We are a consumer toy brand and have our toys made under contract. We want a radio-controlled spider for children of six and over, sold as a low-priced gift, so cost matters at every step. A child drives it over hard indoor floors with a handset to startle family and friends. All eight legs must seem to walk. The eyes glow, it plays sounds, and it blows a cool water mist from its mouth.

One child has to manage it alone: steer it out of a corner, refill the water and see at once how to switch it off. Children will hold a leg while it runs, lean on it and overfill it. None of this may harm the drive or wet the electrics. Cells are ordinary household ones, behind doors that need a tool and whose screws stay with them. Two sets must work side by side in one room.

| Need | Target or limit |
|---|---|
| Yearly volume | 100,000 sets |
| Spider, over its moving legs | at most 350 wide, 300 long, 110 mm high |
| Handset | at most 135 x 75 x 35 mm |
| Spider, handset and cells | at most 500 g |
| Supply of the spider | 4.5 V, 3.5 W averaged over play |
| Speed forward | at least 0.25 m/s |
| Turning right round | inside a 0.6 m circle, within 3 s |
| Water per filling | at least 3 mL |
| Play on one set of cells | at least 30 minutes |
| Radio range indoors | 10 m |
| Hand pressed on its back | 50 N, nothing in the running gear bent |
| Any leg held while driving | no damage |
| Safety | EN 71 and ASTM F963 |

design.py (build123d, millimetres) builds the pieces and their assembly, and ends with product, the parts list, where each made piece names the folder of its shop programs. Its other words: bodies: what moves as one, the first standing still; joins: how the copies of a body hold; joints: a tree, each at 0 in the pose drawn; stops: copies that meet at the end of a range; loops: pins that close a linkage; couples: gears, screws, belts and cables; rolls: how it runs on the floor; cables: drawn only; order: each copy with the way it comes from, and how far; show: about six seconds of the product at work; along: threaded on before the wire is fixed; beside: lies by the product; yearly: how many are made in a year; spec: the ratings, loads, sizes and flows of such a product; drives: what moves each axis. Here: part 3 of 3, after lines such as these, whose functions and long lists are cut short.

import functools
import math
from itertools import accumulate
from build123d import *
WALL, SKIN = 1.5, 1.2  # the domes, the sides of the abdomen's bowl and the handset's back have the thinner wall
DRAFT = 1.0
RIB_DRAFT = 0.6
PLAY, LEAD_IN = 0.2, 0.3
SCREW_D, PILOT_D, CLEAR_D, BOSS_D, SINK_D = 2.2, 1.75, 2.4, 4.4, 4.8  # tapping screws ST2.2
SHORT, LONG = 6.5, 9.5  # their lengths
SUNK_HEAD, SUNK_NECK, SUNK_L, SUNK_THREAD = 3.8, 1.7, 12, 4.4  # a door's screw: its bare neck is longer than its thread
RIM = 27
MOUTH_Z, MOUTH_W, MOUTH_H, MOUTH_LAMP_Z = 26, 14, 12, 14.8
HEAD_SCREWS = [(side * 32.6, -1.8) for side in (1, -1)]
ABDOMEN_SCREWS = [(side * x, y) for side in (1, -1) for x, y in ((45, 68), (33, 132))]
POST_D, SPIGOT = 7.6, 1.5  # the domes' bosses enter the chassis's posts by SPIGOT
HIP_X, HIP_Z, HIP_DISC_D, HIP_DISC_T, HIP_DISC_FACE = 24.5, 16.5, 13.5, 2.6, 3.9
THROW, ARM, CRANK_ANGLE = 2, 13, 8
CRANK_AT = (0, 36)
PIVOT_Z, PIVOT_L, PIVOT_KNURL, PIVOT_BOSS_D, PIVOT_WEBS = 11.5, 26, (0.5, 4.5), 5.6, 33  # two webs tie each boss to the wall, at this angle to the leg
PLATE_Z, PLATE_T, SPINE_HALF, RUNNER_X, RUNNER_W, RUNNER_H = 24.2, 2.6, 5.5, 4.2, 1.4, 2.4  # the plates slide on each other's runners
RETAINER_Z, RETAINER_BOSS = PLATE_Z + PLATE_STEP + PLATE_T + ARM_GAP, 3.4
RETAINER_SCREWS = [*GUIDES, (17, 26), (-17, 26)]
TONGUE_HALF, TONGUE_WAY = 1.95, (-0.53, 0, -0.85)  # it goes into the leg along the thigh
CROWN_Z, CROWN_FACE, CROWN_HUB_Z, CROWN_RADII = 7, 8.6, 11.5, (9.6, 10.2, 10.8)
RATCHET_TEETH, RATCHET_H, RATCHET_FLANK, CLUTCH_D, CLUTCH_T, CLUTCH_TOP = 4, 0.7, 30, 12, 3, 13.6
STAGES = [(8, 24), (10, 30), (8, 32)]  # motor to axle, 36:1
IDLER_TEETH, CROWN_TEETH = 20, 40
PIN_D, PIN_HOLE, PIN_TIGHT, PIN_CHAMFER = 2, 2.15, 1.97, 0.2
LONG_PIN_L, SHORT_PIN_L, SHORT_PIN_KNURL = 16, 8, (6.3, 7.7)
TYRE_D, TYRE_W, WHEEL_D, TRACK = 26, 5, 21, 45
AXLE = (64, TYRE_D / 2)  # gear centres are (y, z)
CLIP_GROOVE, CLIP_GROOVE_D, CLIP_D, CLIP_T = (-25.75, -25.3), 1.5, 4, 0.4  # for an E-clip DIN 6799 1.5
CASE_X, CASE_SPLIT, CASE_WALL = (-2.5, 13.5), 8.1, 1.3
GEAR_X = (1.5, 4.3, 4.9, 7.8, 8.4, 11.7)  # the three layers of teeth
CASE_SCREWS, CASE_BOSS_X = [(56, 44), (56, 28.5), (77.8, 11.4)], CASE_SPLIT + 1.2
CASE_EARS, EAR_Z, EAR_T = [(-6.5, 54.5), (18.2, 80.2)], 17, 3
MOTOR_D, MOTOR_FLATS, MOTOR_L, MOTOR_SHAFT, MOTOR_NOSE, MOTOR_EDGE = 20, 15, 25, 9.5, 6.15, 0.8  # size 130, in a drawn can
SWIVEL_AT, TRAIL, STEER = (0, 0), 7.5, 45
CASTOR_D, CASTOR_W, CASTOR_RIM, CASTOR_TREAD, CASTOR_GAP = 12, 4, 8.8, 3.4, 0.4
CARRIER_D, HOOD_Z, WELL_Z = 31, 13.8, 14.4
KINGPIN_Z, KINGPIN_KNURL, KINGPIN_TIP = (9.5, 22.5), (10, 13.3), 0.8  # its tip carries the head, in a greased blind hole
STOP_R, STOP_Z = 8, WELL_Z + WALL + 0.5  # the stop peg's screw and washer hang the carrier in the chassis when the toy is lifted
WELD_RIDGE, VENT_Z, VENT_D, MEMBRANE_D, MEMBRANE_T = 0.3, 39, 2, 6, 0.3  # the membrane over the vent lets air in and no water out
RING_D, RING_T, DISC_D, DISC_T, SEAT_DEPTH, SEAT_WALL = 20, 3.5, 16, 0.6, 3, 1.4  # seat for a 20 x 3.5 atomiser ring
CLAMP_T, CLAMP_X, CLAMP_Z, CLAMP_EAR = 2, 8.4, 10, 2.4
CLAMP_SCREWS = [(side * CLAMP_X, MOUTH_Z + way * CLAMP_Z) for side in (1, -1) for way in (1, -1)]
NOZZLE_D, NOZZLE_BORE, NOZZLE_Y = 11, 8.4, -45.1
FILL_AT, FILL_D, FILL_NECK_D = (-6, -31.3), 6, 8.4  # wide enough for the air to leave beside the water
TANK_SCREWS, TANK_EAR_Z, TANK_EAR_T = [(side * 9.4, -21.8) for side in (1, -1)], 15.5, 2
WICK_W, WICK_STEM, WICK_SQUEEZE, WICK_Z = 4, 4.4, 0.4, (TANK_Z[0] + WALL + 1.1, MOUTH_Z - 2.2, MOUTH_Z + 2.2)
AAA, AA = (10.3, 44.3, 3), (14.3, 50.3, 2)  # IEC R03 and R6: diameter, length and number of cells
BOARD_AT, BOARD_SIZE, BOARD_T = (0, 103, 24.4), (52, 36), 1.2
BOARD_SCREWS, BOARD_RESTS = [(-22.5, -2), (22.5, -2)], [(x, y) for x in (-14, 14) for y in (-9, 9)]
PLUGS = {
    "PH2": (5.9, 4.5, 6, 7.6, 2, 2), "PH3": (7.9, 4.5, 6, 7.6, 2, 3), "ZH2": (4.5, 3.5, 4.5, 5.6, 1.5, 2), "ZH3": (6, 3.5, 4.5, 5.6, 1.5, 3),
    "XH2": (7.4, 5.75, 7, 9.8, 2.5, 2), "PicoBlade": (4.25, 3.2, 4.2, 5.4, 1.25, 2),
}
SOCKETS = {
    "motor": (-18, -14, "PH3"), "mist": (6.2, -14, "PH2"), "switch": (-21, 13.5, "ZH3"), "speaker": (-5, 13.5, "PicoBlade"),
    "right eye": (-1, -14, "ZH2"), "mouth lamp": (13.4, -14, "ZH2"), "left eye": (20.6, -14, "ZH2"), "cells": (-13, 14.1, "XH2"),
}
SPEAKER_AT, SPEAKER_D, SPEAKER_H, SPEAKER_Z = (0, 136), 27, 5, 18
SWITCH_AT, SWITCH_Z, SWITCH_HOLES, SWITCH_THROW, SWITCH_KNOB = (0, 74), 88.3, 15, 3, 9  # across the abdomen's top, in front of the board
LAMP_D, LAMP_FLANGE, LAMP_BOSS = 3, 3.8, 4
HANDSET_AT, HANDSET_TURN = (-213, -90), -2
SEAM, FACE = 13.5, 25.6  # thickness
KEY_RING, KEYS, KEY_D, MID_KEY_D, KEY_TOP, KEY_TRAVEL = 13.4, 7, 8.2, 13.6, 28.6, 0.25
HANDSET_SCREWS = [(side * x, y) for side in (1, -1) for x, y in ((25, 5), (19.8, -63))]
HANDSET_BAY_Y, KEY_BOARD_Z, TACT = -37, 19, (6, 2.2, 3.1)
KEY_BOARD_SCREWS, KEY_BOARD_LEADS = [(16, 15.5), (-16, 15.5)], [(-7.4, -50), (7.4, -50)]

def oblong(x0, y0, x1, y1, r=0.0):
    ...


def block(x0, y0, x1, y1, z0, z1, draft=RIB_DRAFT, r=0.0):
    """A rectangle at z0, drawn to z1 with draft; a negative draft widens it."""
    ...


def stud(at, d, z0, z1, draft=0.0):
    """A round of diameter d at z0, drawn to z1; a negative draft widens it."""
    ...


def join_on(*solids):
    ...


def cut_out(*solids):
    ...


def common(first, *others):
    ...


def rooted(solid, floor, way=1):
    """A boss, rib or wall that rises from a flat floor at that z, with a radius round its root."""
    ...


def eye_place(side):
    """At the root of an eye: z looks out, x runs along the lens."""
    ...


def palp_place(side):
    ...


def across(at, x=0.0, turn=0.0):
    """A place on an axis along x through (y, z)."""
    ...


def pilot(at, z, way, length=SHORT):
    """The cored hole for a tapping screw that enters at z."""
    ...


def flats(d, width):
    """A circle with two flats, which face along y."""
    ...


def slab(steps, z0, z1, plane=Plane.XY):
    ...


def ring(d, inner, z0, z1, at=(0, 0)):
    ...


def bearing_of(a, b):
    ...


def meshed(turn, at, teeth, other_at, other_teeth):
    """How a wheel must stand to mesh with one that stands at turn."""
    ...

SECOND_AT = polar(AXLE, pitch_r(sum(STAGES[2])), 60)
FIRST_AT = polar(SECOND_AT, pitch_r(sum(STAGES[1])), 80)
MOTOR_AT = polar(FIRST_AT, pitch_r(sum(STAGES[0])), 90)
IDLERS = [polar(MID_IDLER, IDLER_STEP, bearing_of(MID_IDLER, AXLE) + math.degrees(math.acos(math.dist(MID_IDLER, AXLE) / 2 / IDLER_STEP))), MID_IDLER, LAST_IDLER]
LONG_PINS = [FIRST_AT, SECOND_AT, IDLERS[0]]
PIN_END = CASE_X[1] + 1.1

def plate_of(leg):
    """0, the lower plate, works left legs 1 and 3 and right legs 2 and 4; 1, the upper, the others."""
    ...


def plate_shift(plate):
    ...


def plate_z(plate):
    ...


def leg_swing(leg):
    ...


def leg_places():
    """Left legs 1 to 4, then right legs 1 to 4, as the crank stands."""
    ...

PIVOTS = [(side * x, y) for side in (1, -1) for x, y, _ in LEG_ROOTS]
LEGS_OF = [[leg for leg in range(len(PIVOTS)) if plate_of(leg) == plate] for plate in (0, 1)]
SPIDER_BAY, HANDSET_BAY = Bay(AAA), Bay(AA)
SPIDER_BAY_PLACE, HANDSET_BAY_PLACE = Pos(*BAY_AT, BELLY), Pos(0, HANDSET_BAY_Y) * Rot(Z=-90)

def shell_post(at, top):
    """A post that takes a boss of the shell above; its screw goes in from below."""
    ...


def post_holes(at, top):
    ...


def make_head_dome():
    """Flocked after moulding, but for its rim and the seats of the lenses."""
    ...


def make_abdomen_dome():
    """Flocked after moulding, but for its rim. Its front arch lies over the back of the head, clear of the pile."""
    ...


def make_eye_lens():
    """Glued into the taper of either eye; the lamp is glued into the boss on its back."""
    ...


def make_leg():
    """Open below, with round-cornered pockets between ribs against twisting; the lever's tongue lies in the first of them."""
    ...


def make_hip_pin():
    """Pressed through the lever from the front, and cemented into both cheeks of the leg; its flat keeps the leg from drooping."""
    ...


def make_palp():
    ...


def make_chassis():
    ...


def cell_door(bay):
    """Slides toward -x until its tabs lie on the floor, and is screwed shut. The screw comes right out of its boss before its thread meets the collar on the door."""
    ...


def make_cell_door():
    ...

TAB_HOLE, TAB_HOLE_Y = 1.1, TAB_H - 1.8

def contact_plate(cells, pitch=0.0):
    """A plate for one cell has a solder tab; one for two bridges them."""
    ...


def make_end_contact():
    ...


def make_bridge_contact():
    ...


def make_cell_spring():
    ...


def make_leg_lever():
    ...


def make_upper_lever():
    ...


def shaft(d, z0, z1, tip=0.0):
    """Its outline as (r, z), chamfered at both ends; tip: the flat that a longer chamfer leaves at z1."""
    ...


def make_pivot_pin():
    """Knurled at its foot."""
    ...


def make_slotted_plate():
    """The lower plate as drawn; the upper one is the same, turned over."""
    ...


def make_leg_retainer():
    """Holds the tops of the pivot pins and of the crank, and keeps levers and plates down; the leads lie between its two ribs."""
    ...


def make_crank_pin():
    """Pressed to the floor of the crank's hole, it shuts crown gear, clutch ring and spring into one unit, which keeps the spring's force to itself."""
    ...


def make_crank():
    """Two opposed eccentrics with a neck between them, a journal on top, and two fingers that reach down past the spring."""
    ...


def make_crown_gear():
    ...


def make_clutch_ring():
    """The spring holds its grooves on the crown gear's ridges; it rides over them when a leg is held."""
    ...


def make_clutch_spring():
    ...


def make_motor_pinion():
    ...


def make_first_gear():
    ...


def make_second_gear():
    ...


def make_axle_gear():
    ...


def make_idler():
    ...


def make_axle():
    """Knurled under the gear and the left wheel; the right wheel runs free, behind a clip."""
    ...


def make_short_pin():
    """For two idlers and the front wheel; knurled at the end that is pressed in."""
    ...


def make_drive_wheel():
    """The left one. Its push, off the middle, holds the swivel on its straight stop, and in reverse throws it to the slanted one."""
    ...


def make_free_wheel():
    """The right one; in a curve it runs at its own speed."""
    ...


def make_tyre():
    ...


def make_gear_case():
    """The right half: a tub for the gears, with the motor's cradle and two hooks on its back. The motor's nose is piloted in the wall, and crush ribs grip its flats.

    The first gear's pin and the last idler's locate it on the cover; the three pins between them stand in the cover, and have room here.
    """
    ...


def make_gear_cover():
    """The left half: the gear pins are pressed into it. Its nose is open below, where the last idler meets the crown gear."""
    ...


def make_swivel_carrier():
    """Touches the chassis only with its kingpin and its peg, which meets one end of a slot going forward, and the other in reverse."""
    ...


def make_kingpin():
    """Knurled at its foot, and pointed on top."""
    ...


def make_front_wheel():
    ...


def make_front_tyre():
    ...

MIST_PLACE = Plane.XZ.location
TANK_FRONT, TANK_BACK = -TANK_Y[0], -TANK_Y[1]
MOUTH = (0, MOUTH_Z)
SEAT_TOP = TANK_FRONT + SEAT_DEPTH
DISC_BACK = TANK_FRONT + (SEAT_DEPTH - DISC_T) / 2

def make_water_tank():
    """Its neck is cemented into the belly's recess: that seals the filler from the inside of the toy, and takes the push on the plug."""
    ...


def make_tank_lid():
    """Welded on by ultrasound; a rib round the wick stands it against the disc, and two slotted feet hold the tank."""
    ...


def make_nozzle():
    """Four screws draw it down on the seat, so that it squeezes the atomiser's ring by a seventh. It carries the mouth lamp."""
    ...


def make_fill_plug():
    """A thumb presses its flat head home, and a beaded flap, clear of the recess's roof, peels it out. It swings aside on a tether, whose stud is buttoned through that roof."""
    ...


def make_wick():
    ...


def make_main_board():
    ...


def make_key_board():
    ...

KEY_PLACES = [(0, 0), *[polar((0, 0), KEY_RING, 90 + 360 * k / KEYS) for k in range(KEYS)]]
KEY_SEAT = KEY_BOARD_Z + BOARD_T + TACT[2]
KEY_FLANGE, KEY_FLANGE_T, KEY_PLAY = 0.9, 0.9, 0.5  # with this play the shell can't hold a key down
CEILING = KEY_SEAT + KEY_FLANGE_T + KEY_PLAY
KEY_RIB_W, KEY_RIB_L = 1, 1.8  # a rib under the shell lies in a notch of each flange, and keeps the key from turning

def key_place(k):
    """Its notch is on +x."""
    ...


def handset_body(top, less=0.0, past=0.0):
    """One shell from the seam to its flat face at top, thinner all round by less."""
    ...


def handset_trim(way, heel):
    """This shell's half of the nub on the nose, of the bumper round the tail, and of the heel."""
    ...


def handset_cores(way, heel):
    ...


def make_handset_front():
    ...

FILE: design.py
def make_handset_back():
    bay = HANDSET_BAY
    with BuildPart() as back:
        add(handset_body(0))
        join_on(*handset_trim(-1, 1.5))
        cut_out(handset_body(SKIN, SKIN, 0.5), *handset_cores(-1, 1.5))
        join_on(*[common(shell_post(at, SEAM), handset_body(WALL / 2, WALL / 2, 1)) for at in HANDSET_SCREWS])
        join_on(*[HANDSET_BAY_PLACE * wall for wall in bay.walls(SKIN)])
        join_on(*[rooted(stud(at, BOSS_D, KEY_BOARD_Z, SKIN, -0.55), SKIN) for at in KEY_BOARD_SCREWS], rooted(stud((0, 6), 3, KEY_BOARD_Z, SKIN, -RIB_DRAFT), SKIN))
        join_on(*[block(-12, y - 0.6, 12, y + 0.6, bay.roof + 1, KEY_BOARD_Z, 0) for y in (-14, -46)])
        cut_out(*[HANDSET_BAY_PLACE * hollow for hollow in bay.hollows() + bay.windows()])
        cut_out(*[hole for at in HANDSET_SCREWS for hole in post_holes(at, SEAM)], *[pilot(at, KEY_BOARD_Z, -1, 12) for at in KEY_BOARD_SCREWS])
    return back.part


def make_handset_door():
    return cell_door(HANDSET_BAY)


def make_handset_bridge():
    return contact_plate(2, HANDSET_BAY.pitch)


def key_cap(d):
    """A cap with a notched flange under the shell and a stem on its switch."""
    with BuildPart() as cap:
        add(stud((0, 0), d, KEY_SEAT, KEY_TOP, DRAFT))
        fillet(cap.edges().sort_by(Axis.Z)[-1], 0.9)
        join_on(stud((0, 0), d + 2 * KEY_FLANGE, KEY_SEAT, KEY_SEAT + KEY_FLANGE_T))
        cut_out(stud((0, 0), d - 2.4, KEY_SEAT, KEY_TOP - WALL, DRAFT), block(d / 2 + 0.05, -KEY_RIB_W / 2 - PLAY, d, KEY_RIB_W / 2 + PLAY, KEY_SEAT, CEILING, 0))
        join_on(stud((0, 0), 2.4, KEY_SEAT, KEY_TOP - 1, -DRAFT))
    return cap.part


def make_key():
    return key_cap(KEY_D)


def make_middle_key():
    return key_cap(MID_KEY_D)


def turned(*profile):
    with BuildPart() as part:
        with BuildSketch(Plane.XZ):
            Polygon(*profile, align=None)
        revolve(axis=Axis.Z)
    return part.part


def make_screw(length):
    r = SCREW_D / 2
    with BuildPart() as screw:
        add(turned((0, -length), (0.2, -length), (r, 1.76 - length), (r, 0), (2.1, 0), (2.1, 1.06), (1.4, 1.83), (0, 1.83)))
        cut_out(*[Rot(Z=turn) * block(-1.1, -0.25, 1.1, 0.25, 0.9, 2, 0) for turn in (0, 90)])
    return screw.part


def make_door_screw():
    r, neck, head, thread = SCREW_D / 2, SUNK_NECK / 2, SUNK_HEAD / 2, SUNK_THREAD - SUNK_L
    with BuildPart() as screw:
        add(turned((0, -SUNK_L), (neck, -SUNK_L), (r, 0.5 - SUNK_L), (r, thread), (neck, thread), (neck, neck - head), (head, 0), (0, 0)))
        cut_out(*[Rot(Z=turn) * block(-1, -0.25, 1, 0.25, -0.6, 1, 0) for turn in (0, 90)])
    return screw.part


def make_pin(length):
    return turned(*shaft(PIN_D, 0, length))


def make_membrane():
    return turned((0, 0), (MEMBRANE_D / 2, 0), (MEMBRANE_D / 2, MEMBRANE_T), (0, MEMBRANE_T))


def make_washer():
    return turned((1.35, 0), (3, 0), (3, 0.5), (1.35, 0.5))


def make_clip():
    with BuildPart() as clip:
        add(ring(CLIP_D, CLIP_GROOVE_D, 0, CLIP_T))
        cut_out(block(0, -0.64, CLIP_D, 0.64, 0, CLIP_T, 0))
    return clip.part


def make_cell(cell):
    d, length, _ = cell
    r, top = d / 2, length - 1.2
    return turned((0, 0), (r - 0.4, 0), (r, 0.5), (r, top - 0.5), (r - 0.4, top), (0.18 * d, top), (0.18 * d, length), (0, length))


def make_lamp():
    with BuildPart() as lamp:
        add(stud((0, 0), LAMP_D, 0, 5.16))
        fillet(lamp.edges().sort_by(Axis.Z)[-1], 1.4)
        join_on(stud((0, 0), LAMP_FLANGE, 0, 1), *[block(way, -0.25, way * 1.5, 0.25, -4, 0, 0) for way in (1, -1)])
    return lamp.part


def make_motor_can():
    with BuildPart() as can:
        add(slab(flats(MOTOR_D, MOTOR_FLATS), -MOTOR_L, 0))
        fillet(can.faces().sort_by(Axis.Z)[-1].edges(), MOTOR_EDGE)
        join_on(
            stud((0, 0), 10, -MOTOR_L - 2, -MOTOR_L),
            stud((0, 0), MOTOR_NOSE, 0, 1.6),
            *[block(x - 1, 5.5, x + 1, 5.9, -MOTOR_L - 2.5, -MOTOR_L, 0) for x in (-4.5, 4.5)],
        )
        cut_out(stud((0, 0), PIN_D + 0.06, -MOTOR_L - 1, 2), stud((0, 0), 13, -20, -4))
    return can.part


def make_motor_rotor():
    return turned((0, -MOTOR_L - 0.9), (1, -MOTOR_L - 0.9), (1, -19.8), (6.2, -19.8), (6.2, -4.2), (1, -4.2), (1, MOTOR_SHAFT), (0, MOTOR_SHAFT))


def make_mist_ring():
    """Drawn at its free thickness."""
    z0, z1, r = TANK_FRONT - (RING_T - SEAT_DEPTH) / 2, SEAT_TOP + (RING_T - SEAT_DEPTH) / 2, DISC_D / 2
    return turned(
        (6, z0), (RING_D / 2 - 0.8, z0), (RING_D / 2, z0 + 0.8), (RING_D / 2, z1 - 0.8), (RING_D / 2 - 0.8, z1),
        (6, z1), (6, DISC_BACK + DISC_T), (r, DISC_BACK + DISC_T), (r, DISC_BACK), (6, DISC_BACK),
    )


def make_mist_disc():
    return turned((0, DISC_BACK), (DISC_D / 2, DISC_BACK), (DISC_D / 2, DISC_BACK + DISC_T), (4, DISC_BACK + DISC_T), (4, DISC_BACK + 0.2), (0, DISC_BACK + 0.2))


def make_speaker():
    r = SPEAKER_D / 2
    return turned((0, 1.6), (4, 1.6), (r - 1.5, 0.4), (r - 1.5, 0), (r, 0), (r, 2.4), (7, 3), (7, SPEAKER_H), (0, SPEAKER_H))


def make_switch_case():
    with BuildPart() as case:
        add(slab(oblong(-2.8, -9.75, 2.8, 9.75, 1), 0, 0.5))
        join_on(block(-2.8, -5.25, 2.8, 5.25, 0.5, 5.5, 0), *[block(-0.5, y - 0.2, 0.5, y + 0.2, 5.5, 8, 0) for y in (-3, 0, 3)])
        cut_out(
            block(-1.55, -SWITCH_THROW, 1.55, SWITCH_THROW, 0, 1.5, 0),
            block(-2.05, -SWITCH_THROW - 1, 2.05, SWITCH_THROW + 1, 1, 3.1, 0),
            *[stud((0, way * SWITCH_HOLES / 2), CLEAR_D, 0, 0.5) for way in (1, -1)],
        )
    return case.part


def make_switch_knob():
    with BuildPart() as knob:
        join_on(block(-1.5, -1.5, 1.5, 1.5, -SWITCH_KNOB, 1.5, 0), block(-2, -2.5, 2, 2.5, 1.05, 3.05, 0))
    return knob.part


def socket_pins(kind):
    """Where the pins of a socket stand along it."""
    *_, pitch, count = PLUGS[kind]
    return [(k - (count - 1) / 2) * pitch for k in range(count)]


def make_socket(kind):
    w, d, h, *_ = PLUGS[kind]
    with BuildPart() as socket:
        add(block(-w / 2, -d / 2, w / 2, d / 2, 0, h, 0))
        cut_out(block(-w / 2 + 0.5, -d / 2 + 0.5, w / 2 - 0.5, d / 2 - 0.5, 1.5, h, 0), block(-0.6, d / 2 - 1, 0.6, d / 2, 2.5, h, 0))
    return socket.part


def make_plug(kind):
    w, d, h, top, pitch, _ = PLUGS[kind]
    with BuildPart() as plug:
        join_on(
            block(-w / 2 + 0.48, -d / 2 + 0.5, w / 2 - 0.48, d / 2 - 0.5, 1.5, h, 0),
            block(-0.5, 0, 0.5, d / 2, 3, h, 0),
            block(-w / 2, -d / 2, w / 2, d / 2, h, top, 0),
        )
        cut_out(*[stud((x, 0), 0.6 * pitch, 1.5, top) for x in socket_pins(kind)])
    return plug.part


def make_tact_switch():
    w, h, _ = TACT
    with BuildPart() as switch:
        add(block(-w / 2, -w / 2, w / 2, w / 2, 0, h, 0))
        cut_out(stud((0, 0), 3.5, 1, h))
    return switch.part


def make_tact_button():
    return turned((0, 1 + KEY_TRAVEL), (1.7, 1 + KEY_TRAVEL), (1.7, TACT[2]), (0, TACT[2]))


# ================================================================ places
HANDSET_PLACE = Pos(*HANDSET_AT) * Rot(Z=HANDSET_TURN)
BAYS = [(SPIDER_BAY, SPIDER_BAY_PLACE), (HANDSET_BAY, HANDSET_PLACE * HANDSET_BAY_PLACE)]
UPSIDE_DOWN = Rot(X=180)
CRANK_PLACE = Pos(*CRANK_AT) * Rot(Z=CRANK_ANGLE)
SWITCH_PLACE = Pos(*SWITCH_AT, SWITCH_Z) * Rot(Z=90) * UPSIDE_DOWN  # its knob looks up, and slides along x
EYE_LAMPS = [eye_place(side) * Pos(Z=-LAMP_BOSS - 1) for side in (1, -1)]
MOUTH_LAMP = MIST_PLACE * Pos(0, MOUTH_LAMP_Z, -NOZZLE_Y - 1) * Rot(Z=90)  # both legs face the slot in its socket
MOTOR_PLACE = across(MOTOR_AT, CASE_X[0])
SOCKET_PLACES = {name: Pos(*BOARD_AT) * Pos(x, y, BOARD_T) for name, (x, y, _) in SOCKETS.items()}
LAMP_SOCKETS = [SOCKET_PLACES[name] for name in ("right eye", "mouth lamp", "left eye")]
STOP_PLACE = Pos(*SWIVEL_AT) * Pos(0, -STOP_R, STOP_Z)
TACT_PLACES = [HANDSET_PLACE * Pos(*at, KEY_BOARD_Z + BOARD_T) * Rot(Z=bearing_of((0, 0), at)) for at in KEY_PLACES]

# Each wheel stands so that its teeth lie in the gaps of the next, from the crown gear back to the motor.
LAST_TURN = (CRANK_ANGLE - 180 / CROWN_TEETH) * CROWN_TEETH / IDLER_TEETH - 90
MID_TURN = meshed(LAST_TURN, IDLERS[2], IDLER_TEETH, IDLERS[1], IDLER_TEETH)
IDLER_TURNS = [meshed(MID_TURN, IDLERS[1], IDLER_TEETH, IDLERS[0], IDLER_TEETH), MID_TURN, LAST_TURN]
AXLE_TURN = meshed(IDLER_TURNS[0], IDLERS[0], IDLER_TEETH, AXLE, IDLER_TEETH)
SECOND_TURN = meshed(AXLE_TURN, AXLE, STAGES[2][1], SECOND_AT, STAGES[2][0])
FIRST_TURN = meshed(SECOND_TURN, SECOND_AT, STAGES[1][1], FIRST_AT, STAGES[1][0])
MOTOR_TURN = meshed(FIRST_TURN, FIRST_AT, STAGES[0][1], MOTOR_AT, STAGES[0][0])

SHORT_SCREWS = {
    "head": [Pos(*at, RIM - SPIGOT - WALL) * UPSIDE_DOWN for at in HEAD_SCREWS],
    "abdomen": [Pos(*at, RIM - SPIGOT - WALL) * UPSIDE_DOWN for at in ABDOMEN_SCREWS],
    "retainer": [Pos(*at, RETAINER_Z + WALL) for at in RETAINER_SCREWS],
    "swivel": [STOP_PLACE * Pos(Z=0.5)],
    "switch": [SWITCH_PLACE * Pos(0, way * SWITCH_HOLES / 2, 0.5) for way in (1, -1)],
    "tank": [Pos(*at, TANK_EAR_Z + TANK_EAR_T) for at in TANK_SCREWS],
    "nozzle": [MIST_PLACE * Pos(*at, SEAT_TOP + CLAMP_T) for at in CLAMP_SCREWS],
    "board": [Pos(*BOARD_AT) * Pos(*at, BOARD_T) for at in BOARD_SCREWS],
    "key board": [HANDSET_PLACE * Pos(*at, KEY_BOARD_Z + BOARD_T) for at in KEY_BOARD_SCREWS],
    "handset": [HANDSET_PLACE * Pos(*at, SEAM - SPIGOT - WALL) * UPSIDE_DOWN for at in HANDSET_SCREWS],
}


def point(place, x=0.0, y=0.0, z=0.0):
    return [round(v, 3) for v in (place * Pos(x, y, z)).position]


def heading(place, x=0.0, y=0.0, z=1.0):
    return [round(v, 5) for v in (place * Pos(x, y, z)).position - place.position]


if __name__ == "__main__":
    leg, hip_pin, palp, lens, lamp = make_leg(), make_hip_pin(), make_palp(), make_eye_lens(), make_lamp()
    leg_lever, upper_lever, pivot_pin = make_leg_lever(), make_upper_lever(), make_pivot_pin()
    plate, idler, tyre, long_pin, short_pin = make_slotted_plate(), make_idler(), make_tyre(), make_pin(LONG_PIN_L), make_short_pin()
    end_contact, bridge, spring, aaa, aa = make_end_contact(), make_bridge_contact(), make_cell_spring(), make_cell(AAA), make_cell(AA)
    socket, plug = {kind: make_socket(kind) for kind in PLUGS}, {kind: make_plug(kind) for kind in PLUGS}
    key, tact, button = make_key(), make_tact_switch(), make_tact_button()
    screw, long_screw, door_screw = make_screw(SHORT), make_screw(LONG), make_door_screw()
    assembly = Compound(children=[
        Pos() * make_chassis(),  # Chassis-1
        Pos() * make_head_dome(),  # Head dome-1
        Pos() * make_abdomen_dome(),  # Abdomen dome-1
        *[eye_place(side) * lens for side in (1, -1)],  # Eye lens
        *[place * lamp for place in EYE_LAMPS],  # Eye lamp
        *[palp_place(side) * palp for side in (1, -1)],  # Palp
        *[place * leg for place in leg_places()],  # Leg
        *[leg_places()[k] * leg_lever for k in LEGS_OF[0]],  # Leg lever
        *[leg_places()[k] * upper_lever for k in LEGS_OF[1]],  # Upper lever
        *[Pos(*at, PIVOT_Z) * pivot_pin for at in PIVOTS],  # Pivot pin
        *[place * Pos(HIP_X, 0, HIP_Z) * Rot(Z=180 * (k // 4)) * Rot(X=90) * hip_pin for k, place in enumerate(leg_places())],  # Hip pin
        *[Pos(0, plate_shift(k), plate_z(k) + PLATE_T / 2) * Rot(Y=180 * k) * plate for k in (0, 1)],  # Slotted plate
        Pos() * make_leg_retainer(),  # Leg retainer-1
        CRANK_PLACE * make_crank_pin(),  # Crank pin-1
        CRANK_PLACE * make_crown_gear(),  # Crown gear-1
        CRANK_PLACE * make_clutch_ring(),  # Clutch ring-1
        CRANK_PLACE * Pos(Z=CLUTCH_TOP) * make_clutch_spring(),  # Clutch spring-1
        CRANK_PLACE * make_crank(),  # Crank-1
        across((0, 0)) * make_gear_case(),  # Gear case-1
        across((0, 0)) * make_gear_cover(),  # Gear cover-1
        MOTOR_PLACE * make_motor_can(),  # Motor can-1
        MOTOR_PLACE * make_motor_rotor(),  # Motor rotor-1
        across(MOTOR_AT, 0, MOTOR_TURN) * make_motor_pinion(),  # Motor pinion-1
        across(FIRST_AT, 0, FIRST_TURN) * make_first_gear(),  # First gear-1
        across(SECOND_AT, 0, SECOND_TURN) * make_second_gear(),  # Second gear-1
        across(AXLE, 0, AXLE_TURN) * make_axle_gear(),  # Axle gear-1
        *[across(at, 0, turn) * idler for at, turn in zip(IDLERS, IDLER_TURNS)],  # Idler
        *[across(at, PIN_END - LONG_PIN_L) * long_pin for at in LONG_PINS],  # Long pin
        *[across(at, PIN_END - SHORT_PIN_L) * short_pin for at in IDLERS[1:]],  # Short pin
        across(AXLE) * make_axle(),  # Axle-1
        across(AXLE) * make_drive_wheel(),  # Drive wheel-1
        across(AXLE) * Rot(Y=180) * make_free_wheel(),  # Free wheel-1
        across(AXLE, CLIP_GROOVE[0]) * make_clip(),  # Axle clip-1
        *[across(AXLE) * Rot(Y=turn) * tyre for turn in (0, 180)],  # Tyre
        Pos(*SWIVEL_AT) * make_swivel_carrier(),  # Swivel carrier-1
        across((SWIVEL_AT[1] + TRAIL, CASTOR_D / 2)) * make_front_wheel(),  # Front wheel-1
        across((SWIVEL_AT[1] + TRAIL, CASTOR_D / 2)) * make_front_tyre(),  # Front tyre-1
        across((SWIVEL_AT[1] + TRAIL, CASTOR_D / 2), -SHORT_PIN_L / 2) * short_pin,  # Short pin-3
        Pos(*SWIVEL_AT) * make_kingpin(),  # Kingpin-1
        STOP_PLACE * make_washer(),  # Swivel washer-1
        MIST_PLACE * make_water_tank(),  # Water tank-1
        MIST_PLACE * make_tank_lid(),  # Tank lid-1
        MIST_PLACE * Pos(0, VENT_Z, TANK_BACK) * make_membrane(),  # Vent membrane-1
        MIST_PLACE * make_nozzle(),  # Nozzle-1
        MIST_PLACE * Pos(*MOUTH) * make_mist_ring(),  # Atomiser ring-1
        MIST_PLACE * Pos(*MOUTH) * make_mist_disc(),  # Atomiser disc-1
        Pos(WICK_W / 2) * Rot(Z=-90) * Rot(X=90) * make_wick(),  # Wick-1
        Pos(*FILL_AT) * make_fill_plug(),  # Fill plug-1
        MOUTH_LAMP * lamp,  # Mouth lamp-1
        Pos(*BOARD_AT) * make_main_board(),  # Main board-1
        SOCKET_PLACES["mist"] * socket["PH2"],  # Socket-1
        SOCKET_PLACES["mist"] * plug["PH2"],  # Plug-1
        SOCKET_PLACES["motor"] * socket["PH3"],  # Motor socket-1
        SOCKET_PLACES["motor"] * plug["PH3"],  # Motor plug-1
        SOCKET_PLACES["switch"] * socket["ZH3"],  # Switch socket-1
        SOCKET_PLACES["switch"] * plug["ZH3"],  # Switch plug-1
        SOCKET_PLACES["speaker"] * socket["PicoBlade"],  # Speaker socket-1
        SOCKET_PLACES["speaker"] * plug["PicoBlade"],  # Speaker plug-1
        *[place * socket["ZH2"] for place in LAMP_SOCKETS],  # Lamp socket
        *[place * plug["ZH2"] for place in LAMP_SOCKETS],  # Lamp plug
        SOCKET_PLACES["cells"] * socket["XH2"],  # Cell socket-1
        SOCKET_PLACES["cells"] * plug["XH2"],  # Cell plug-1
        Pos(*SPEAKER_AT, SPEAKER_Z) * make_speaker(),  # Speaker-1
        SWITCH_PLACE * make_switch_case(),  # Switch case-1
        SWITCH_PLACE * Pos(0, -SWITCH_THROW / 2) * make_switch_knob(),  # Switch knob-1
        SPIDER_BAY_PLACE * make_cell_door(),  # Cell door-1
        *[SPIDER_BAY_PLACE * SPIDER_BAY.cell_place(k) * aaa for k in range(AAA[2])],  # AAA cell
        *[SPIDER_BAY_PLACE * SPIDER_BAY.contact_place(end, y) * bridge for end, y, _ in SPIDER_BAY.contacts()[2:]],  # Bridge contact
        *[place * bay.contact_place(end, y) * end_contact for bay, place in BAYS for end, y, _ in bay.contacts()[:2]],  # End contact
        *[place * bay.spring_place(k) * spring for bay, place in BAYS for k in range(bay.count)],  # Cell spring
        HANDSET_PLACE * make_handset_front(),  # Handset front-1
        HANDSET_PLACE * make_handset_back(),  # Handset back-1
        BAYS[1][1] * make_handset_door(),  # Handset door-1
        BAYS[1][1] * HANDSET_BAY.contact_place(*HANDSET_BAY.contacts()[2][:2]) * make_handset_bridge(),  # Handset bridge-1
        *[BAYS[1][1] * HANDSET_BAY.cell_place(k) * aa for k in range(AA[2])],  # AA cell
        HANDSET_PLACE * Pos(Z=KEY_BOARD_Z) * make_key_board(),  # Key board-1
        *[place * tact for place in TACT_PLACES],  # Tact switch
        *[place * button for place in TACT_PLACES],  # Tact button
        HANDSET_PLACE * key_place(0) * make_middle_key(),  # Middle key-1
        *[HANDSET_PLACE * key_place(k + 1) * key for k in range(KEYS)],  # Key
        *[place * screw for places in SHORT_SCREWS.values() for place in places],  # Screw
        *[across(at, CASE_X[1]) * long_screw for at in CASE_SCREWS],  # Case screw
        *[Pos(*at, EAR_Z + EAR_T) * long_screw for at in CASE_EARS],  # Case screw
        *[place * Pos(*bay.screw) * UPSIDE_DOWN * door_screw for bay, place in BAYS],  # Door screw
    ])


# ================================================================ product
def made(name, material, finish, **more):
    return {name: {"folder": name.lower().replace(" ", "_"), "material": material, "finish": finish, **more}}


def copies(name, *numbers):
    return [f"{name}-{k}" for k in numbers]


def screws(group):
    names = [g for g, places in SHORT_SCREWS.items() for _ in places]
    return [f"Screw-{k + 1}" for k, g in enumerate(names) if g == group]


def put(names, way=(0, 0, 1), travel=60, **more):
    return {"put": [names] if isinstance(names, str) else names, "from": list(way), "travel": travel, **more}


def hinge(name, at, axis, on="frame", **more):
    return {"name": name, "type": "hinge", "on": on, "moves": name, "at": list(at), "axis": list(axis), **more}


def slide(name, at, axis, low, high, **more):
    return {"name": name, "type": "slide", "on": "frame", "moves": name, "at": list(at), "axis": list(axis), "range": [low, high], **more}


def wires(d, colours, starts, way, ends):
    """Two wires side by side along way. starts and ends: for each wire its terminal, and a point that it runs straight to."""
    cables = []
    for side, colour, start, end in zip((1, -1), colours, starts, ends):
        middle = [Vector(p) for p in (start[1], *way, end[1])]
        aside = [Vector(b.Y - a.Y, a.X - b.X, 0).normalized() * side * 0.55 * d for a, b in zip(middle, middle[2:])]
        run = [Vector(start[0]), *(p + n for p, n in zip(middle[1:], aside)), Vector(end[0])]
        ways = [Vector(start[1]) - run[0], *((b - p).normalized() + (p - a).normalized() for a, p, b in zip(run, run[1:], run[2:])), run[-1] - Vector(end[1])]
        cables.append(
            {
                "d": d,
                "finish": f"{colour} plastic",
                "through": [["frame", [round(v, 2) for v in p], [round(v, 3) for v in w.normalized()]] for p, w in zip(run, ways)],
            }
        )
    return cables


def terminals(place, spots, z, out):
    return [(point(place, x, y, z), point(place, x, y, z + out)) for x, y in spots]


def plugged(name, swap=1):
    kind = SOCKETS[name][2]
    return terminals(SOCKET_PLACES[name], [(swap * socket_pins(kind)[k], 0) for k in (0, -1)], 1.5, PLUGS[kind][3] + 2.5)


def tab(bay, place, k, out):
    end, y, _ = bay.contacts()[k]
    return [point(place, end * (bay.half_l + more), y, bay.roof + TAB_HOLE_Y) for more in (0, out)]


def waist_lane(name, k):
    """Past the gear case and over the left wheel, through the waist, and between the retainer's ribs."""
    x = BOARD_AT[0] + SOCKETS[name][0]
    return [
        (x + 2.5, 87.5, 41.5 - 0.8 * k), (17.5 + 2.4 * k, 83 - 1.6 * k, 42 - 0.8 * k),
        (17.5 + 2.4 * k, 54, 40), (4 + 2.8 * k, 37, LANE_Z), (-4.5 + 3 * k, 20, LANE_Z),
        (-4.5 + 3 * k, -4, LANE_Z),
    ]


LEAD_ENDS, LANE_Z = [(1.25, 0), (-1.25, 0)], RETAINER_Z + RETAINER_BOSS + 1.2
LEG_NAMES = [f"{side} leg {k}" for side in ("left", "right") for k in (1, 2, 3, 4)]
LEVERS = [f"{('Leg lever', 'Upper lever')[plate_of(leg)]}-{LEGS_OF[plate_of(leg)].index(leg) + 1}" for leg in range(len(PIVOTS))]
PLATE_NAMES = ["lower plate", "upper plate"]
SOCKET_COPIES = ["Socket-1", "Motor socket-1", "Switch socket-1", "Speaker socket-1", *copies("Lamp socket", 1, 2, 3), "Cell socket-1"]
PLUG_COPIES = ["Plug-1", "Motor plug-1", "Switch plug-1", "Speaker plug-1", *copies("Lamp plug", 1, 2, 3), "Cell plug-1"]
KEY_CAPS = ["Middle key-1", *copies("Key", *range(1, KEYS + 1))]
EIGHT = range(1, 9)
X, Z, DOWN, BACK_X, FORWARD = (1, 0, 0), (0, 0, 1), (0, 0, -1), (-1, 0, 0), (0, -1, 0)
BLACK, FLOCK, POM = "#1c1c1e plastic", "#0b0a10 felt", "acetal (POM)"
MOTOR = "brushed DC motor, size 130, 3 to 6 V, 9000 rpm at 1 mN m, with knurled shaft and 100 nF suppressor"
ATOMISER = "piezo atomiser disc 16 mm, 108 kHz, 1.5 W, in silicone ring 20 x 3.5"
SLIDE_SWITCH, TACT_SWITCH = "slide switch, size SS12F15, white knob 9 long, 0.5 A", "tactile switch 6 x 6 x 3.1, 1.6 N"
RATIO = math.prod(wheel / pinion for pinion, wheel in STAGES)

product = {
    "name": "Radio-controlled mist spider",
    "yearly": 100000,
    "pieces": {
        **made("Chassis", "ABS", BLACK), **made("Head dome", "ABS", FLOCK), **made("Abdomen dome", "ABS", FLOCK), **made("Eye lens", "PC", "#d81e24 plastic"),
        **made("Palp", "PP", BLACK), **made("Leg", "ABS", BLACK), **made("Leg lever", POM, BLACK), **made("Upper lever", POM, BLACK), **made("Hip pin", "ABS", BLACK),
        **{name: piece for pin in ("Pivot pin", "Crank pin") for name, piece in made(pin, "cold-heading steel C10C", "nickel").items()},
        **made("Slotted plate", POM, "white plastic"), **made("Leg retainer", "ABS", BLACK), **made("Crown gear", POM, "white plastic"),
        **made("Clutch ring", "PA6", "white plastic"), **made("Clutch spring", "spring steel", "steel"), **made("Crank", "PA6", "white plastic"),
        **made("Gear case", POM, "grey plastic"), **made("Gear cover", POM, "grey plastic"), **made("Motor pinion", "PA6", "white plastic"),
        **made("First gear", POM, "white plastic"), **made("Second gear", POM, "white plastic"),
        **made("Axle gear", POM, "white plastic"), **made("Idler", POM, "white plastic"),
        **made("Axle", "bolt steel 23MnB4", "nickel"), **made("Kingpin", "bolt steel 23MnB4", "nickel"), **made("Short pin", "cold-heading steel C10C", "nickel"),
        **made("Drive wheel", "ABS", BLACK), **made("Free wheel", "ABS", BLACK), **made("Tyre", "TPE", "black rubber"),
        **made("Swivel carrier", POM, BLACK), **made("Front wheel", POM, BLACK), **made("Front tyre", "TPE", "black rubber"),
        **made("Water tank", "ABS", "white plastic"), **made("Tank lid", "ABS", "white plastic"),
        **made("Nozzle", "ABS", BLACK), **made("Wick", "felt", "white felt"),
        **made("Fill plug", "silicone", "black rubber"),
        **made("Main board", "FR4", "green plastic"), **made("Key board", "FR4", "green plastic"), **made("Cell door", "ABS", BLACK),
        **made("End contact", "steel DC01", "nickel"), **made("Bridge contact", "steel DC01", "nickel"),
        **made("Handset bridge", "steel DC01", "nickel"), **made("Cell spring", "spring steel", "nickel"),
        **made("Handset front", "ABS", BLACK), **made("Handset back", "ABS", BLACK),
        **made("Handset door", "ABS", BLACK), **made("Key", "ABS", "white plastic"),
        **made("Middle key", "ABS", "white plastic"),
        "Motor can": {"bought": MOTOR, "finish": "zinc steel", "grams": 12},
        "Motor rotor": {"bought": MOTOR, "finish": "steel", "material": "steel", "grams": 5},
        "Atomiser ring": {"bought": ATOMISER, "finish": "white rubber", "material": "silicone", "grams": 0.8},
        "Atomiser disc": {"bought": ATOMISER, "finish": "stainless steel", "material": "stainless steel 304", "grams": 0.8},
        "Speaker": {"bought": "speaker 27 x 5, 8 ohm 0.5 W", "finish": "zinc steel", "grams": 5},
        "Switch case": {"bought": SLIDE_SWITCH, "finish": "zinc steel", "grams": 0.8},
        "Switch knob": {"bought": SLIDE_SWITCH, "finish": "white plastic", "grams": 0.1},
        "Tact switch": {"bought": TACT_SWITCH, "finish": "zinc steel", "grams": 0.2},
        "Tact button": {"bought": TACT_SWITCH, "finish": BLACK, "grams": 0.02},
        "Socket": {"bought": "JST PH socket B2B-PH-K, 2 A", "finish": "white plastic", "grams": 0.1},
        "Plug": {"bought": "JST PH plug PHR-2, 2 A", "finish": "white plastic", "grams": 0.1},
        "Motor socket": {"bought": "JST PH socket B3B-PH-K, 2 A", "finish": "white plastic", "grams": 0.14},
        "Motor plug": {"bought": "JST PH plug PHR-3, 2 A", "finish": "white plastic", "grams": 0.12},
        "Switch socket": {"bought": "JST ZH socket B3B-ZR, 1 A", "finish": "white plastic", "grams": 0.08},
        "Switch plug": {"bought": "JST ZH plug ZHR-3, 1 A", "finish": "white plastic", "grams": 0.05},
        "Speaker socket": {"bought": "Molex PicoBlade socket 53047-0210, 1 A", "finish": "white plastic", "grams": 0.05},
        "Speaker plug": {"bought": "Molex PicoBlade plug 51021-0200, 1 A", "finish": "white plastic", "grams": 0.03},
        "Lamp socket": {"bought": "JST ZH socket B2B-ZR, 1 A", "finish": "white plastic", "grams": 0.06},
        "Lamp plug": {"bought": "JST ZH plug ZHR-2, 1 A", "finish": "white plastic", "grams": 0.04},
        "Cell socket": {"bought": "JST XH socket B2B-XH-A, 3 A", "finish": "white plastic", "grams": 0.2},
        "Cell plug": {"bought": "JST XH plug XHP-2, 3 A", "finish": "white plastic", "grams": 0.15},
        "Vent membrane": {"bought": f"self-adhesive waterproof vent, ePTFE, {MEMBRANE_D} mm, 50 kPa", "finish": "white plastic", "grams": 0.01},
        "Eye lamp": {"bought": "LED 3", "finish": "red plastic"},
        "Mouth lamp": {"bought": "LED 3", "finish": "clear"},  # red and blue chips, back to back
        "AAA cell": {"bought": "CELL AAA", "grams": 11.5},
        "AA cell": {"bought": "CELL AA", "grams": 23},
        "Long pin": {"bought": f"ISO2338 {PIN_D}x{LONG_PIN_L}"},
        "Swivel washer": {"bought": "ISO7089 M2.5"},
        "Screw": {"bought": f"TAPPING {SCREW_D}x{SHORT}"},
        "Case screw": {"bought": f"TAPPING {SCREW_D}x{LONG}"},
        "Door screw": {  # the factory drives its thread through the door's collar; undone, it slides on its neck and stays there
            "bought": f"captive countersunk screw for plastics {SCREW_D} x {SUNK_L}", "finish": "zinc steel", "material": "steel", "grams": 0.3,
            "threads": [{"male": True, "d": SCREW_D, "pitch": -0.8, "from": [0, 0, SUNK_THREAD - SUNK_L], "to": [0, 0, -SUNK_L]}],
        },
        "Axle clip": {"bought": f"DIN6799 {CLIP_GROOVE_D}"},
    },
    "bodies": {
        "frame": ["Chassis-1"],
        "axle": ["Axle-1", "Axle gear-1", "Drive wheel-1", "Tyre-1", "Axle clip-1"],
        "free wheel": ["Free wheel-1", "Tyre-2"],
        "second gear": ["Second gear-1"],
        "first gear": ["First gear-1"],
        "motor": ["Motor rotor-1", "Motor pinion-1"],
        **{f"idler {k}": [f"Idler-{k}"] for k in (1, 2, 3)},
        "crank": ["Crank-1", "Crank pin-1", "Crown gear-1", "Clutch ring-1", "Clutch spring-1"],  # the crown gear turns on alone while the clutch slips
        **{name: [f"Slotted plate-{k + 1}"] for k, name in enumerate(PLATE_NAMES)},
        **{name: [LEVERS[k - 1], f"Leg-{k}", f"Hip pin-{k}"] for k, name in zip(EIGHT, LEG_NAMES)},
        "swivel": ["Swivel carrier-1", "Kingpin-1", "Short pin-3", "Swivel washer-1", *screws("swivel")],
        "front wheel": ["Front wheel-1", "Front tyre-1"],
        "switch": ["Switch knob-1"],
        **{f"key {k}": [cap, f"Tact button-{k}"] for k, cap in zip(EIGHT, KEY_CAPS)},  # the button stays down while its cap rises through the play
    },
    "joins": [
        *[[f"Hip pin-{k}", other, how] for k in EIGHT for other, how in ((f"Leg-{k}", "glue"), (LEVERS[k - 1], "press"))],
        *[[f"Pivot pin-{k}", "Chassis-1", "press"] for k in EIGHT],
        *[[f"Eye lens-{k}", "Head dome-1", "glue"] for k in (1, 2)],
        *[[f"Eye lamp-{k}", f"Eye lens-{k}", "glue"] for k in (1, 2)],
        *[[name, "Axle-1", "press"] for name in ("Axle gear-1", "Drive wheel-1")], ["Axle clip-1", "Axle-1", "snap"],
        ["Tyre-1", "Drive wheel-1", "press"], ["Tyre-2", "Free wheel-1", "press"], ["Front tyre-1", "Front wheel-1", "press"],
        *[[pin, "Gear cover-1", "press"] for pin in copies("Long pin", 1, 2, 3) + copies("Short pin", 1, 2)],
        ["Motor pinion-1", "Motor rotor-1", "press"], ["Motor can-1", "Gear case-1", "snap"],
        ["Crank pin-1", "Crank-1", "press"], ["Short pin-3", "Swivel carrier-1", "press"], ["Kingpin-1", "Swivel carrier-1", "press"],
        ["Water tank-1", "Chassis-1", "glue"], ["Vent membrane-1", "Tank lid-1", "glue"],
        ["Tank lid-1", "Water tank-1", "weld"], ["Fill plug-1", "Water tank-1", "press"], ["Mouth lamp-1", "Nozzle-1", "glue"], ["Speaker-1", "Chassis-1", "glue"],
        *[[name, "Main board-1", "solder"] for name in SOCKET_COPIES], *[[*pair, "press"] for pair in zip(PLUG_COPIES, SOCKET_COPIES)],
        *[[f"Tact switch-{k}", "Key board-1", "solder"] for k in EIGHT],
        *[[name, "Chassis-1", "press"] for name in copies("End contact", 1, 2) + copies("Bridge contact", 1, 2)],
        *[[name, "Handset back-1", "press"] for name in copies("End contact", 3, 4) + ["Handset bridge-1"]],
        *[
            [f"Cell spring-{k + 1}", name, "solder"]
            for k, name in enumerate(["Bridge contact-1", "Bridge contact-2", "End contact-2", "Handset bridge-1", "End contact-4"])
        ],
    ],
    "joints": [
        hinge("axle", (0, *AXLE), X),
        hinge("free wheel", (-TRACK / 2, *AXLE), X, on="axle"),
        hinge("second gear", (0, *SECOND_AT), X),
        hinge("first gear", (0, *FIRST_AT), X),
        hinge("motor", (0, *MOTOR_AT), X),
        *[hinge(f"idler {k + 1}", (GEAR_X[4], *at), X) for k, at in enumerate(IDLERS)],
        hinge("crank", (*CRANK_AT, CROWN_FACE), Z),
        *[slide(name, (0, 0, plate_z(k) + PLATE_T / 2), (0, 1, 0), -THROW - plate_shift(k), THROW - plate_shift(k)) for k, name in enumerate(PLATE_NAMES)],
        *[hinge(name, (*at, RIM), Z, range=leg_swing(k)) for k, (name, at) in enumerate(zip(LEG_NAMES, PIVOTS))],
        hinge("swivel", (*SWIVEL_AT, (WELL_Z + KINGPIN_Z[1]) / 2), Z, range=[0, STEER], holds_by="load"),
        hinge("front wheel", (0, SWIVEL_AT[1] + TRAIL, CASTOR_D / 2), X, on="swivel"),
        slide("switch", point(SWITCH_PLACE), X, 0, SWITCH_THROW, holds_by=["Switch knob-1", "Switch case-1"]),
        *[slide(f"key {k}", point(place), DOWN, -KEY_PLAY, KEY_TRAVEL, holds_by=[f"Tact button-{k}", f"Tact switch-{k}"]) for k, place in zip(EIGHT, TACT_PLACES)],
    ],
    "stops": [
        *[{"joint": "swivel", "at": at, "between": ["Swivel carrier-1", "Chassis-1"]} for at in (0, STEER)],
        *[{"joint": "switch", "at": at, "between": ["Switch knob-1", "Switch case-1"]} for at in (0, SWITCH_THROW)],
        *[{"joint": f"key {k}", "at": KEY_TRAVEL, "between": [f"Tact button-{k}", f"Tact switch-{k}"]} for k in EIGHT],
        *[{"joint": f"key {k}", "at": -KEY_PLAY, "between": [cap, "Handset front-1"]} for k, cap in zip(EIGHT, KEY_CAPS)],
    ],
    "couples": [
        {"follows": "second gear", "drive": "axle", "ratio": -STAGES[2][1] / STAGES[2][0], "between": ["Second gear-1", "Axle gear-1"]},
        {"follows": "first gear", "drive": "second gear", "ratio": -STAGES[1][1] / STAGES[1][0], "between": ["First gear-1", "Second gear-1"]},
        {"follows": "motor", "drive": "first gear", "ratio": -STAGES[0][1] / STAGES[0][0], "between": ["Motor pinion-1", "First gear-1"]},
        {"follows": "idler 1", "drive": "axle", "ratio": -1, "between": ["Idler-1", "Axle gear-1"]},
        *[{"follows": f"idler {k + 1}", "drive": f"idler {k}", "ratio": -1, "between": copies("Idler", k + 1, k)} for k in (1, 2)],
        {"follows": "crank", "drive": "idler 3", "ratio": IDLER_TEETH / CROWN_TEETH, "between": ["Crown gear-1", "Idler-3"]},
    ],
    "loops": [
        *[
            {
                "between": [name, "crank"],
                "type": "slot",
                "along": list(X),
                "at": point(CRANK_PLACE, THROW * (1 - 2 * k), 0, plate_z(k) + PLATE_T / 2),
                "axis": list(Z),
            }
            for k, name in enumerate(PLATE_NAMES)
        ],
        *[
            {
                "between": [PLATE_NAMES[plate_of(k)], name],
                "type": "slot",
                "along": list(X),
                "at": point(place, -ARM, 0, plate_z(plate_of(k)) + PLATE_T / 2),
                "axis": list(Z),
            }
            for k, (name, place) in enumerate(zip(LEG_NAMES, leg_places()))
        ],
    ],
    # The motor gives 1 mN m at 9000 rpm and 4 mN m stalled; the three stages pass on 64% of it.
    # In reverse the controller throws the swivel with a tenth of a second at full power, and then backs at a third of the speed:
    # the spider turns once in under two seconds, round a point 53 mm to its left.
    "drives": [
        {
            "joint": "axle", "by": ["Motor can-1", "Motor rotor-1"], "rated": round(0.001 * RATIO * 0.64, 3),
            "peak": round(0.004 * RATIO * 0.64, 3), "speed": 9000 * 6 / RATIO, "brake": False,
        }
    ],
    "rolls": {"along": list(FORWARD), "wheels": [["axle", "Tyre-1"], ["free wheel", "Tyre-2"], ["front wheel", "Front tyre-1"]], "driven_by": "axle"},
    # Rails. Three AAA cells, 4.5 V, 0.85 A running and 1.7 A as the motor starts: cells socket, polarity guard, resettable fuse (holds 1.1 A) and a
    # 4 A transistor, which the slide switch turns on and off with 45 uA; the slide switch is the stop. Behind it: the H-bridge (motor, 0.35 A at its rated load;
    # stalled it takes 1 to 1.2 A, and trips a resettable fuse of its own, which holds 0.35 A and opens from 0.75 A), the speaker's transistor (0.13 A)
    # and the tapped coil with its transistor (atomiser disc, 0.3 A in bursts). A regulator makes 3.3 V, 60 mA, for the controller and the radio;
    # the controller's pins feed the two eye lamps and the mouth lamp, 4 to 7 mA each. An eye's red wire joins pin 2 of its plug to the anode;
    # the mouth lamp's white wire goes to the anode of its red chip, and its blue wire to the other leg.
    # Two AA cells, 3 V, 30 mA, feed the handset's board. Power wire is 26 AWG, that of lamps, switch and speaker 30 AWG; no wire crosses a joint.
    "cables": [
        *wires(
            1.0,
            ("red", "black"),
            plugged("motor"),
            [(-22, 88, 41), (-32, 82, 46), (-37, 75, 46.5)],
            terminals(MOTOR_PLACE, [(-4.5, 5.7), (4.5, 5.7)], -MOTOR_L - 2.5, -4),
        ),
        *wires(
            0.8,
            ("red", "red"),
            plugged("switch"),
            [(-20, 110, 42), (0, 108, 56), (24, 112, 62), (22, 88, 70)],  # with slack to lift the dome aside
            terminals(SWITCH_PLACE, [(0, 0), (0, 3)], 8, 4),
        ),
        *wires(1.0, ("red",), plugged("cells"), [(-11, 112, 44), (20, 102, 39), (31, 94, 29), (30, 91.5, 21.5)], [tab(*BAYS[0], 0, 4)]),
        *wires(1.0, ("black",), plugged("cells")[1:], [(-15, 119, 42), (-28, 117, 39), (-32, 114, 28), (-30, 113, 21.5)], [tab(*BAYS[0], 1, 4)]),
        *wires(
            0.7,
            ("yellow", "yellow"),
            plugged("speaker", -1),
            [(-5, 120.5, 39), (-5, 126, 35)],
            terminals(Pos(*SPEAKER_AT, SPEAKER_Z), [(-3.5, -8.5), (-6.5, -7)], 2.8, 4),
        ),
        *wires(0.8, ("white", "red"), plugged("right eye"), [*waist_lane("right eye", 0), (-8, -13, 41.5)], terminals(EYE_LAMPS[1], LEAD_ENDS, -4, -4)),
        *wires(
            0.8,
            ("orange", "orange"),
            plugged("mist"),
            [*waist_lane("mist", 1), (0, -16, 42), (1.5, -24, 47.5), (1.5, -36.4, 47.5)],
            terminals(Pos(1.5, -DISC_BACK - 0.4, MOUTH_Z), [(-0.7, 0), (0.7, 0)], RING_D / 2, 4),
        ),
        *wires(
            0.8,
            ("blue", "white"),
            plugged("mouth lamp"),
            [*waist_lane("mouth lamp", 2), (3.5, -15, 44), (4, -23, 50), (-1, -35, 49.5), (-2, -42.4, 41), (-6.4, -42.8, 30.5), (-7.6, -42.8, 24), (-6.2, -42.4, 19.5), (-3.8, -42.4, 15.3)],
            [(point(MOUTH_LAMP, way, 0, z), point(MOUTH_LAMP, 0, 1.5, z)) for way, z in ((1, -1.2), (-1, -2.3))],
        ),
        *wires(0.8, ("white", "red"), plugged("left eye"), [*waist_lane("left eye", 3), (8.5, -13, 41.5)], terminals(EYE_LAMPS[0], LEAD_ENDS, -4, -4)),
        *[
            wire
            for k, colour in enumerate(("red", "black"))
            for wire in wires(
                0.8,
                (colour,),
                [tab(*BAYS[1], k, -4)],
                [point(HANDSET_PLACE, KEY_BOARD_LEADS[k][0], -56, 22.6)],
                terminals(HANDSET_PLACE, KEY_BOARD_LEADS[k : k + 1], KEY_BOARD_Z + BOARD_T, 2),
            )
        ],
    ],
    "order": [
        put("Chassis-1"),
        {"group": "front wheel", "steps": [put("Front wheel-1"), put("Front tyre-1", X, 12)]},
        {"group": "swivel", "steps": [put("Swivel carrier-1"), put("@front wheel", DOWN, 20), put("Short pin-3", X, 20), put("Kingpin-1", Z, 15)]},
        put("@swivel", DOWN, 30), put("Swivel washer-1"), put(screws("swivel")),
        *[
            step
            for name, k in (("Bridge contact-1", 1), ("Bridge contact-2", 2), ("End contact-2", 3))
            for step in ({"group": f"contact {k}", "steps": [put(name), put(f"Cell spring-{k}", X if k % 2 else BACK_X, 10)]}, put(f"@contact {k}", DOWN, 25))
        ],
        put("End contact-1", DOWN, 25),
        put("Speaker-1"),
        put(copies("Pivot pin", *EIGHT)),
        {"group": "clutch", "steps": [put("Crank-1"), *[put(name, DOWN, 35) for name in ("Clutch spring-1", "Clutch ring-1", "Crown gear-1", "Crank pin-1")]]},
        put("@clutch"),
        {"group": "motor", "steps": [put(["Motor can-1", "Motor rotor-1"]), put("Motor pinion-1", X, 15)]},
        {"group": "axle", "steps": [put("Axle-1"), put("Axle gear-1", BACK_X, 45)]},
        {
            "group": "cover",
            "steps": [
                put("Gear cover-1"),
                put(copies("Long pin", 1, 2, 3) + copies("Short pin", 1, 2), BACK_X, 20),
                *[put(f"Idler-{k}", BACK_X, 20) for k in (3, 2, 1)],
                put("@axle", BACK_X, 30),
                put("First gear-1", BACK_X, 20),
                put("Second gear-1", BACK_X, 20),
            ],
        },
        *[{"group": f"wheel {k}", "steps": [put(name), put(f"Tyre-{k}", way, 12)]} for k, name, way in ((1, "Drive wheel-1", X), (2, "Free wheel-1", BACK_X))],
        {
            "group": "gearbox",
            "steps": [
                put("@cover"), put("Gear case-1", BACK_X, 40), put(copies("Case screw", 1, 2, 3), X, 20),
                put("@motor", BACK_X, 45), put("@wheel 1", X, 15), put("@wheel 2", BACK_X, 15), put("Axle clip-1", FORWARD, 15),
            ],
        },
        put("@gearbox"), put(copies("Case screw", 4, 5)),
        {
            "group": "mist",
            "steps": [
                put("Tank lid-1"),
                put(["Wick-1", "Vent membrane-1"], FORWARD, 15),
                put("Water tank-1", FORWARD, 20),
                put(["Atomiser ring-1", "Atomiser disc-1"], FORWARD, 15),
                put("Nozzle-1", FORWARD, 15),
                put(screws("nozzle"), FORWARD, 15),
                put("Mouth lamp-1", FORWARD, 15),
            ],
        },
        put("@mist"), put(screws("tank")), put("Fill plug-1", DOWN, 20),
        *[
            {
                "group": name,
                "steps": [put(f"Leg-{k}"), put(LEVERS[k - 1], heading(place, *TONGUE_WAY), 25), put(f"Hip pin-{k}", heading(place, 0, -1 if k < 5 else 1, 0), 12)],
            }
            for k, name, place in zip(EIGHT, LEG_NAMES, leg_places())
        ],
        *[put(f"@{LEG_NAMES[leg]}") for leg in LEGS_OF[0]],

        {"put": ["Slotted plate-1"], "path": [[0, 0, PLATE_T + 1], [0, -2 * plate_shift(0), 0], [0, 0, 60]]},  # over the upper eccentric, then onto its own
        *[put(f"@{LEG_NAMES[leg]}") for leg in LEGS_OF[1]],
        put("Slotted plate-2"), put("Leg retainer-1"), put(screws("retainer")),
        {"group": "board", "steps": [put("Main board-1"), put(SOCKET_COPIES, Z, 15)]},
        put("@board"), put(screws("board")), put(PLUG_COPIES), put(copies("Palp", 1, 2)),
        {
            "group": "head",
            "steps": [
                put("Head dome-1"),
                *[
                    step
                    for k, side in ((1, 1), (2, -1))
                    for step in (
                        put(f"Eye lens-{k}", heading(eye_place(side)), 15),
                        {"put": [f"Eye lamp-{k}"], "path": [heading(eye_place(side), z=-10), [0, 0, -45]]},
                    )
                ],
            ],
        },
        {
            "group": "abdomen",
            "steps": [put("Abdomen dome-1"), put(["Switch case-1", "Switch knob-1"], DOWN, 30), put(screws("switch"), DOWN, 30)],
        },
        put("@head", Z, 80), put(screws("head"), DOWN, 30), put("@abdomen", Z, 80), put(screws("abdomen"), DOWN, 30),
        put(copies("AAA cell", 1, 2, 3), DOWN, 25),
        {"put": ["Cell door-1"], "path": [[SPIDER_BAY.slide, 0, 0], [0, 0, -15]]},
        put("Door screw-1", DOWN, 20),
        {"group": "key board", "steps": [put("Key board-1"), *[put([f"Tact switch-{k}", f"Tact button-{k}"], Z, 10) for k in EIGHT]]},
        *[
            {"group": f"contact {k}", "steps": [put(name), put(f"Cell spring-{k}", heading(BAYS[1][1], way, 0, 0), 10)]}
            for name, k, way in (("Handset bridge-1", 4, 1), ("End contact-4", 5, -1))
        ],
        {
            "group": "handset back",
            "steps": [put("Handset back-1"), *[put(name, DOWN, 25) for name in ("@contact 4", "@contact 5", "End contact-3")], put("@key board"), put(screws("key board"))],
        },
        # The front lies on its face, so that the keys stay in it while the back goes on.
        {"group": "handset", "steps": [put("Handset front-1"), put(KEY_CAPS, DOWN, 25), put("@handset back", DOWN, 40), put(screws("handset"), DOWN, 25)]},
        put("@handset"), put(copies("AA cell", 1, 2), DOWN, 25),
        {"put": ["Handset door-1"], "path": [heading(BAYS[1][1], HANDSET_BAY.slide, 0, 0), [0, 0, -15]]}, put("Door screw-2", DOWN, 20),
    ],
    "beside": ["Handset back-1"],
    "show": [
        {"move": {"switch": SWITCH_THROW}, "seconds": 0.3},
        {"light": True, "move": {"key 5": KEY_TRAVEL}, "seconds": 0.4},
        {"move": {"axle": 1440}, "seconds": 3, "steady": True},
        {"move": {"key 5": 0, "key 6": KEY_TRAVEL, "swivel": STEER}, "seconds": 0.5},
        {"move": {"axle": 720}, "seconds": 1.8, "steady": True},
    ],
    "spec": {"grams": 400, "volts": 4.5, "watts": 3.5},
}
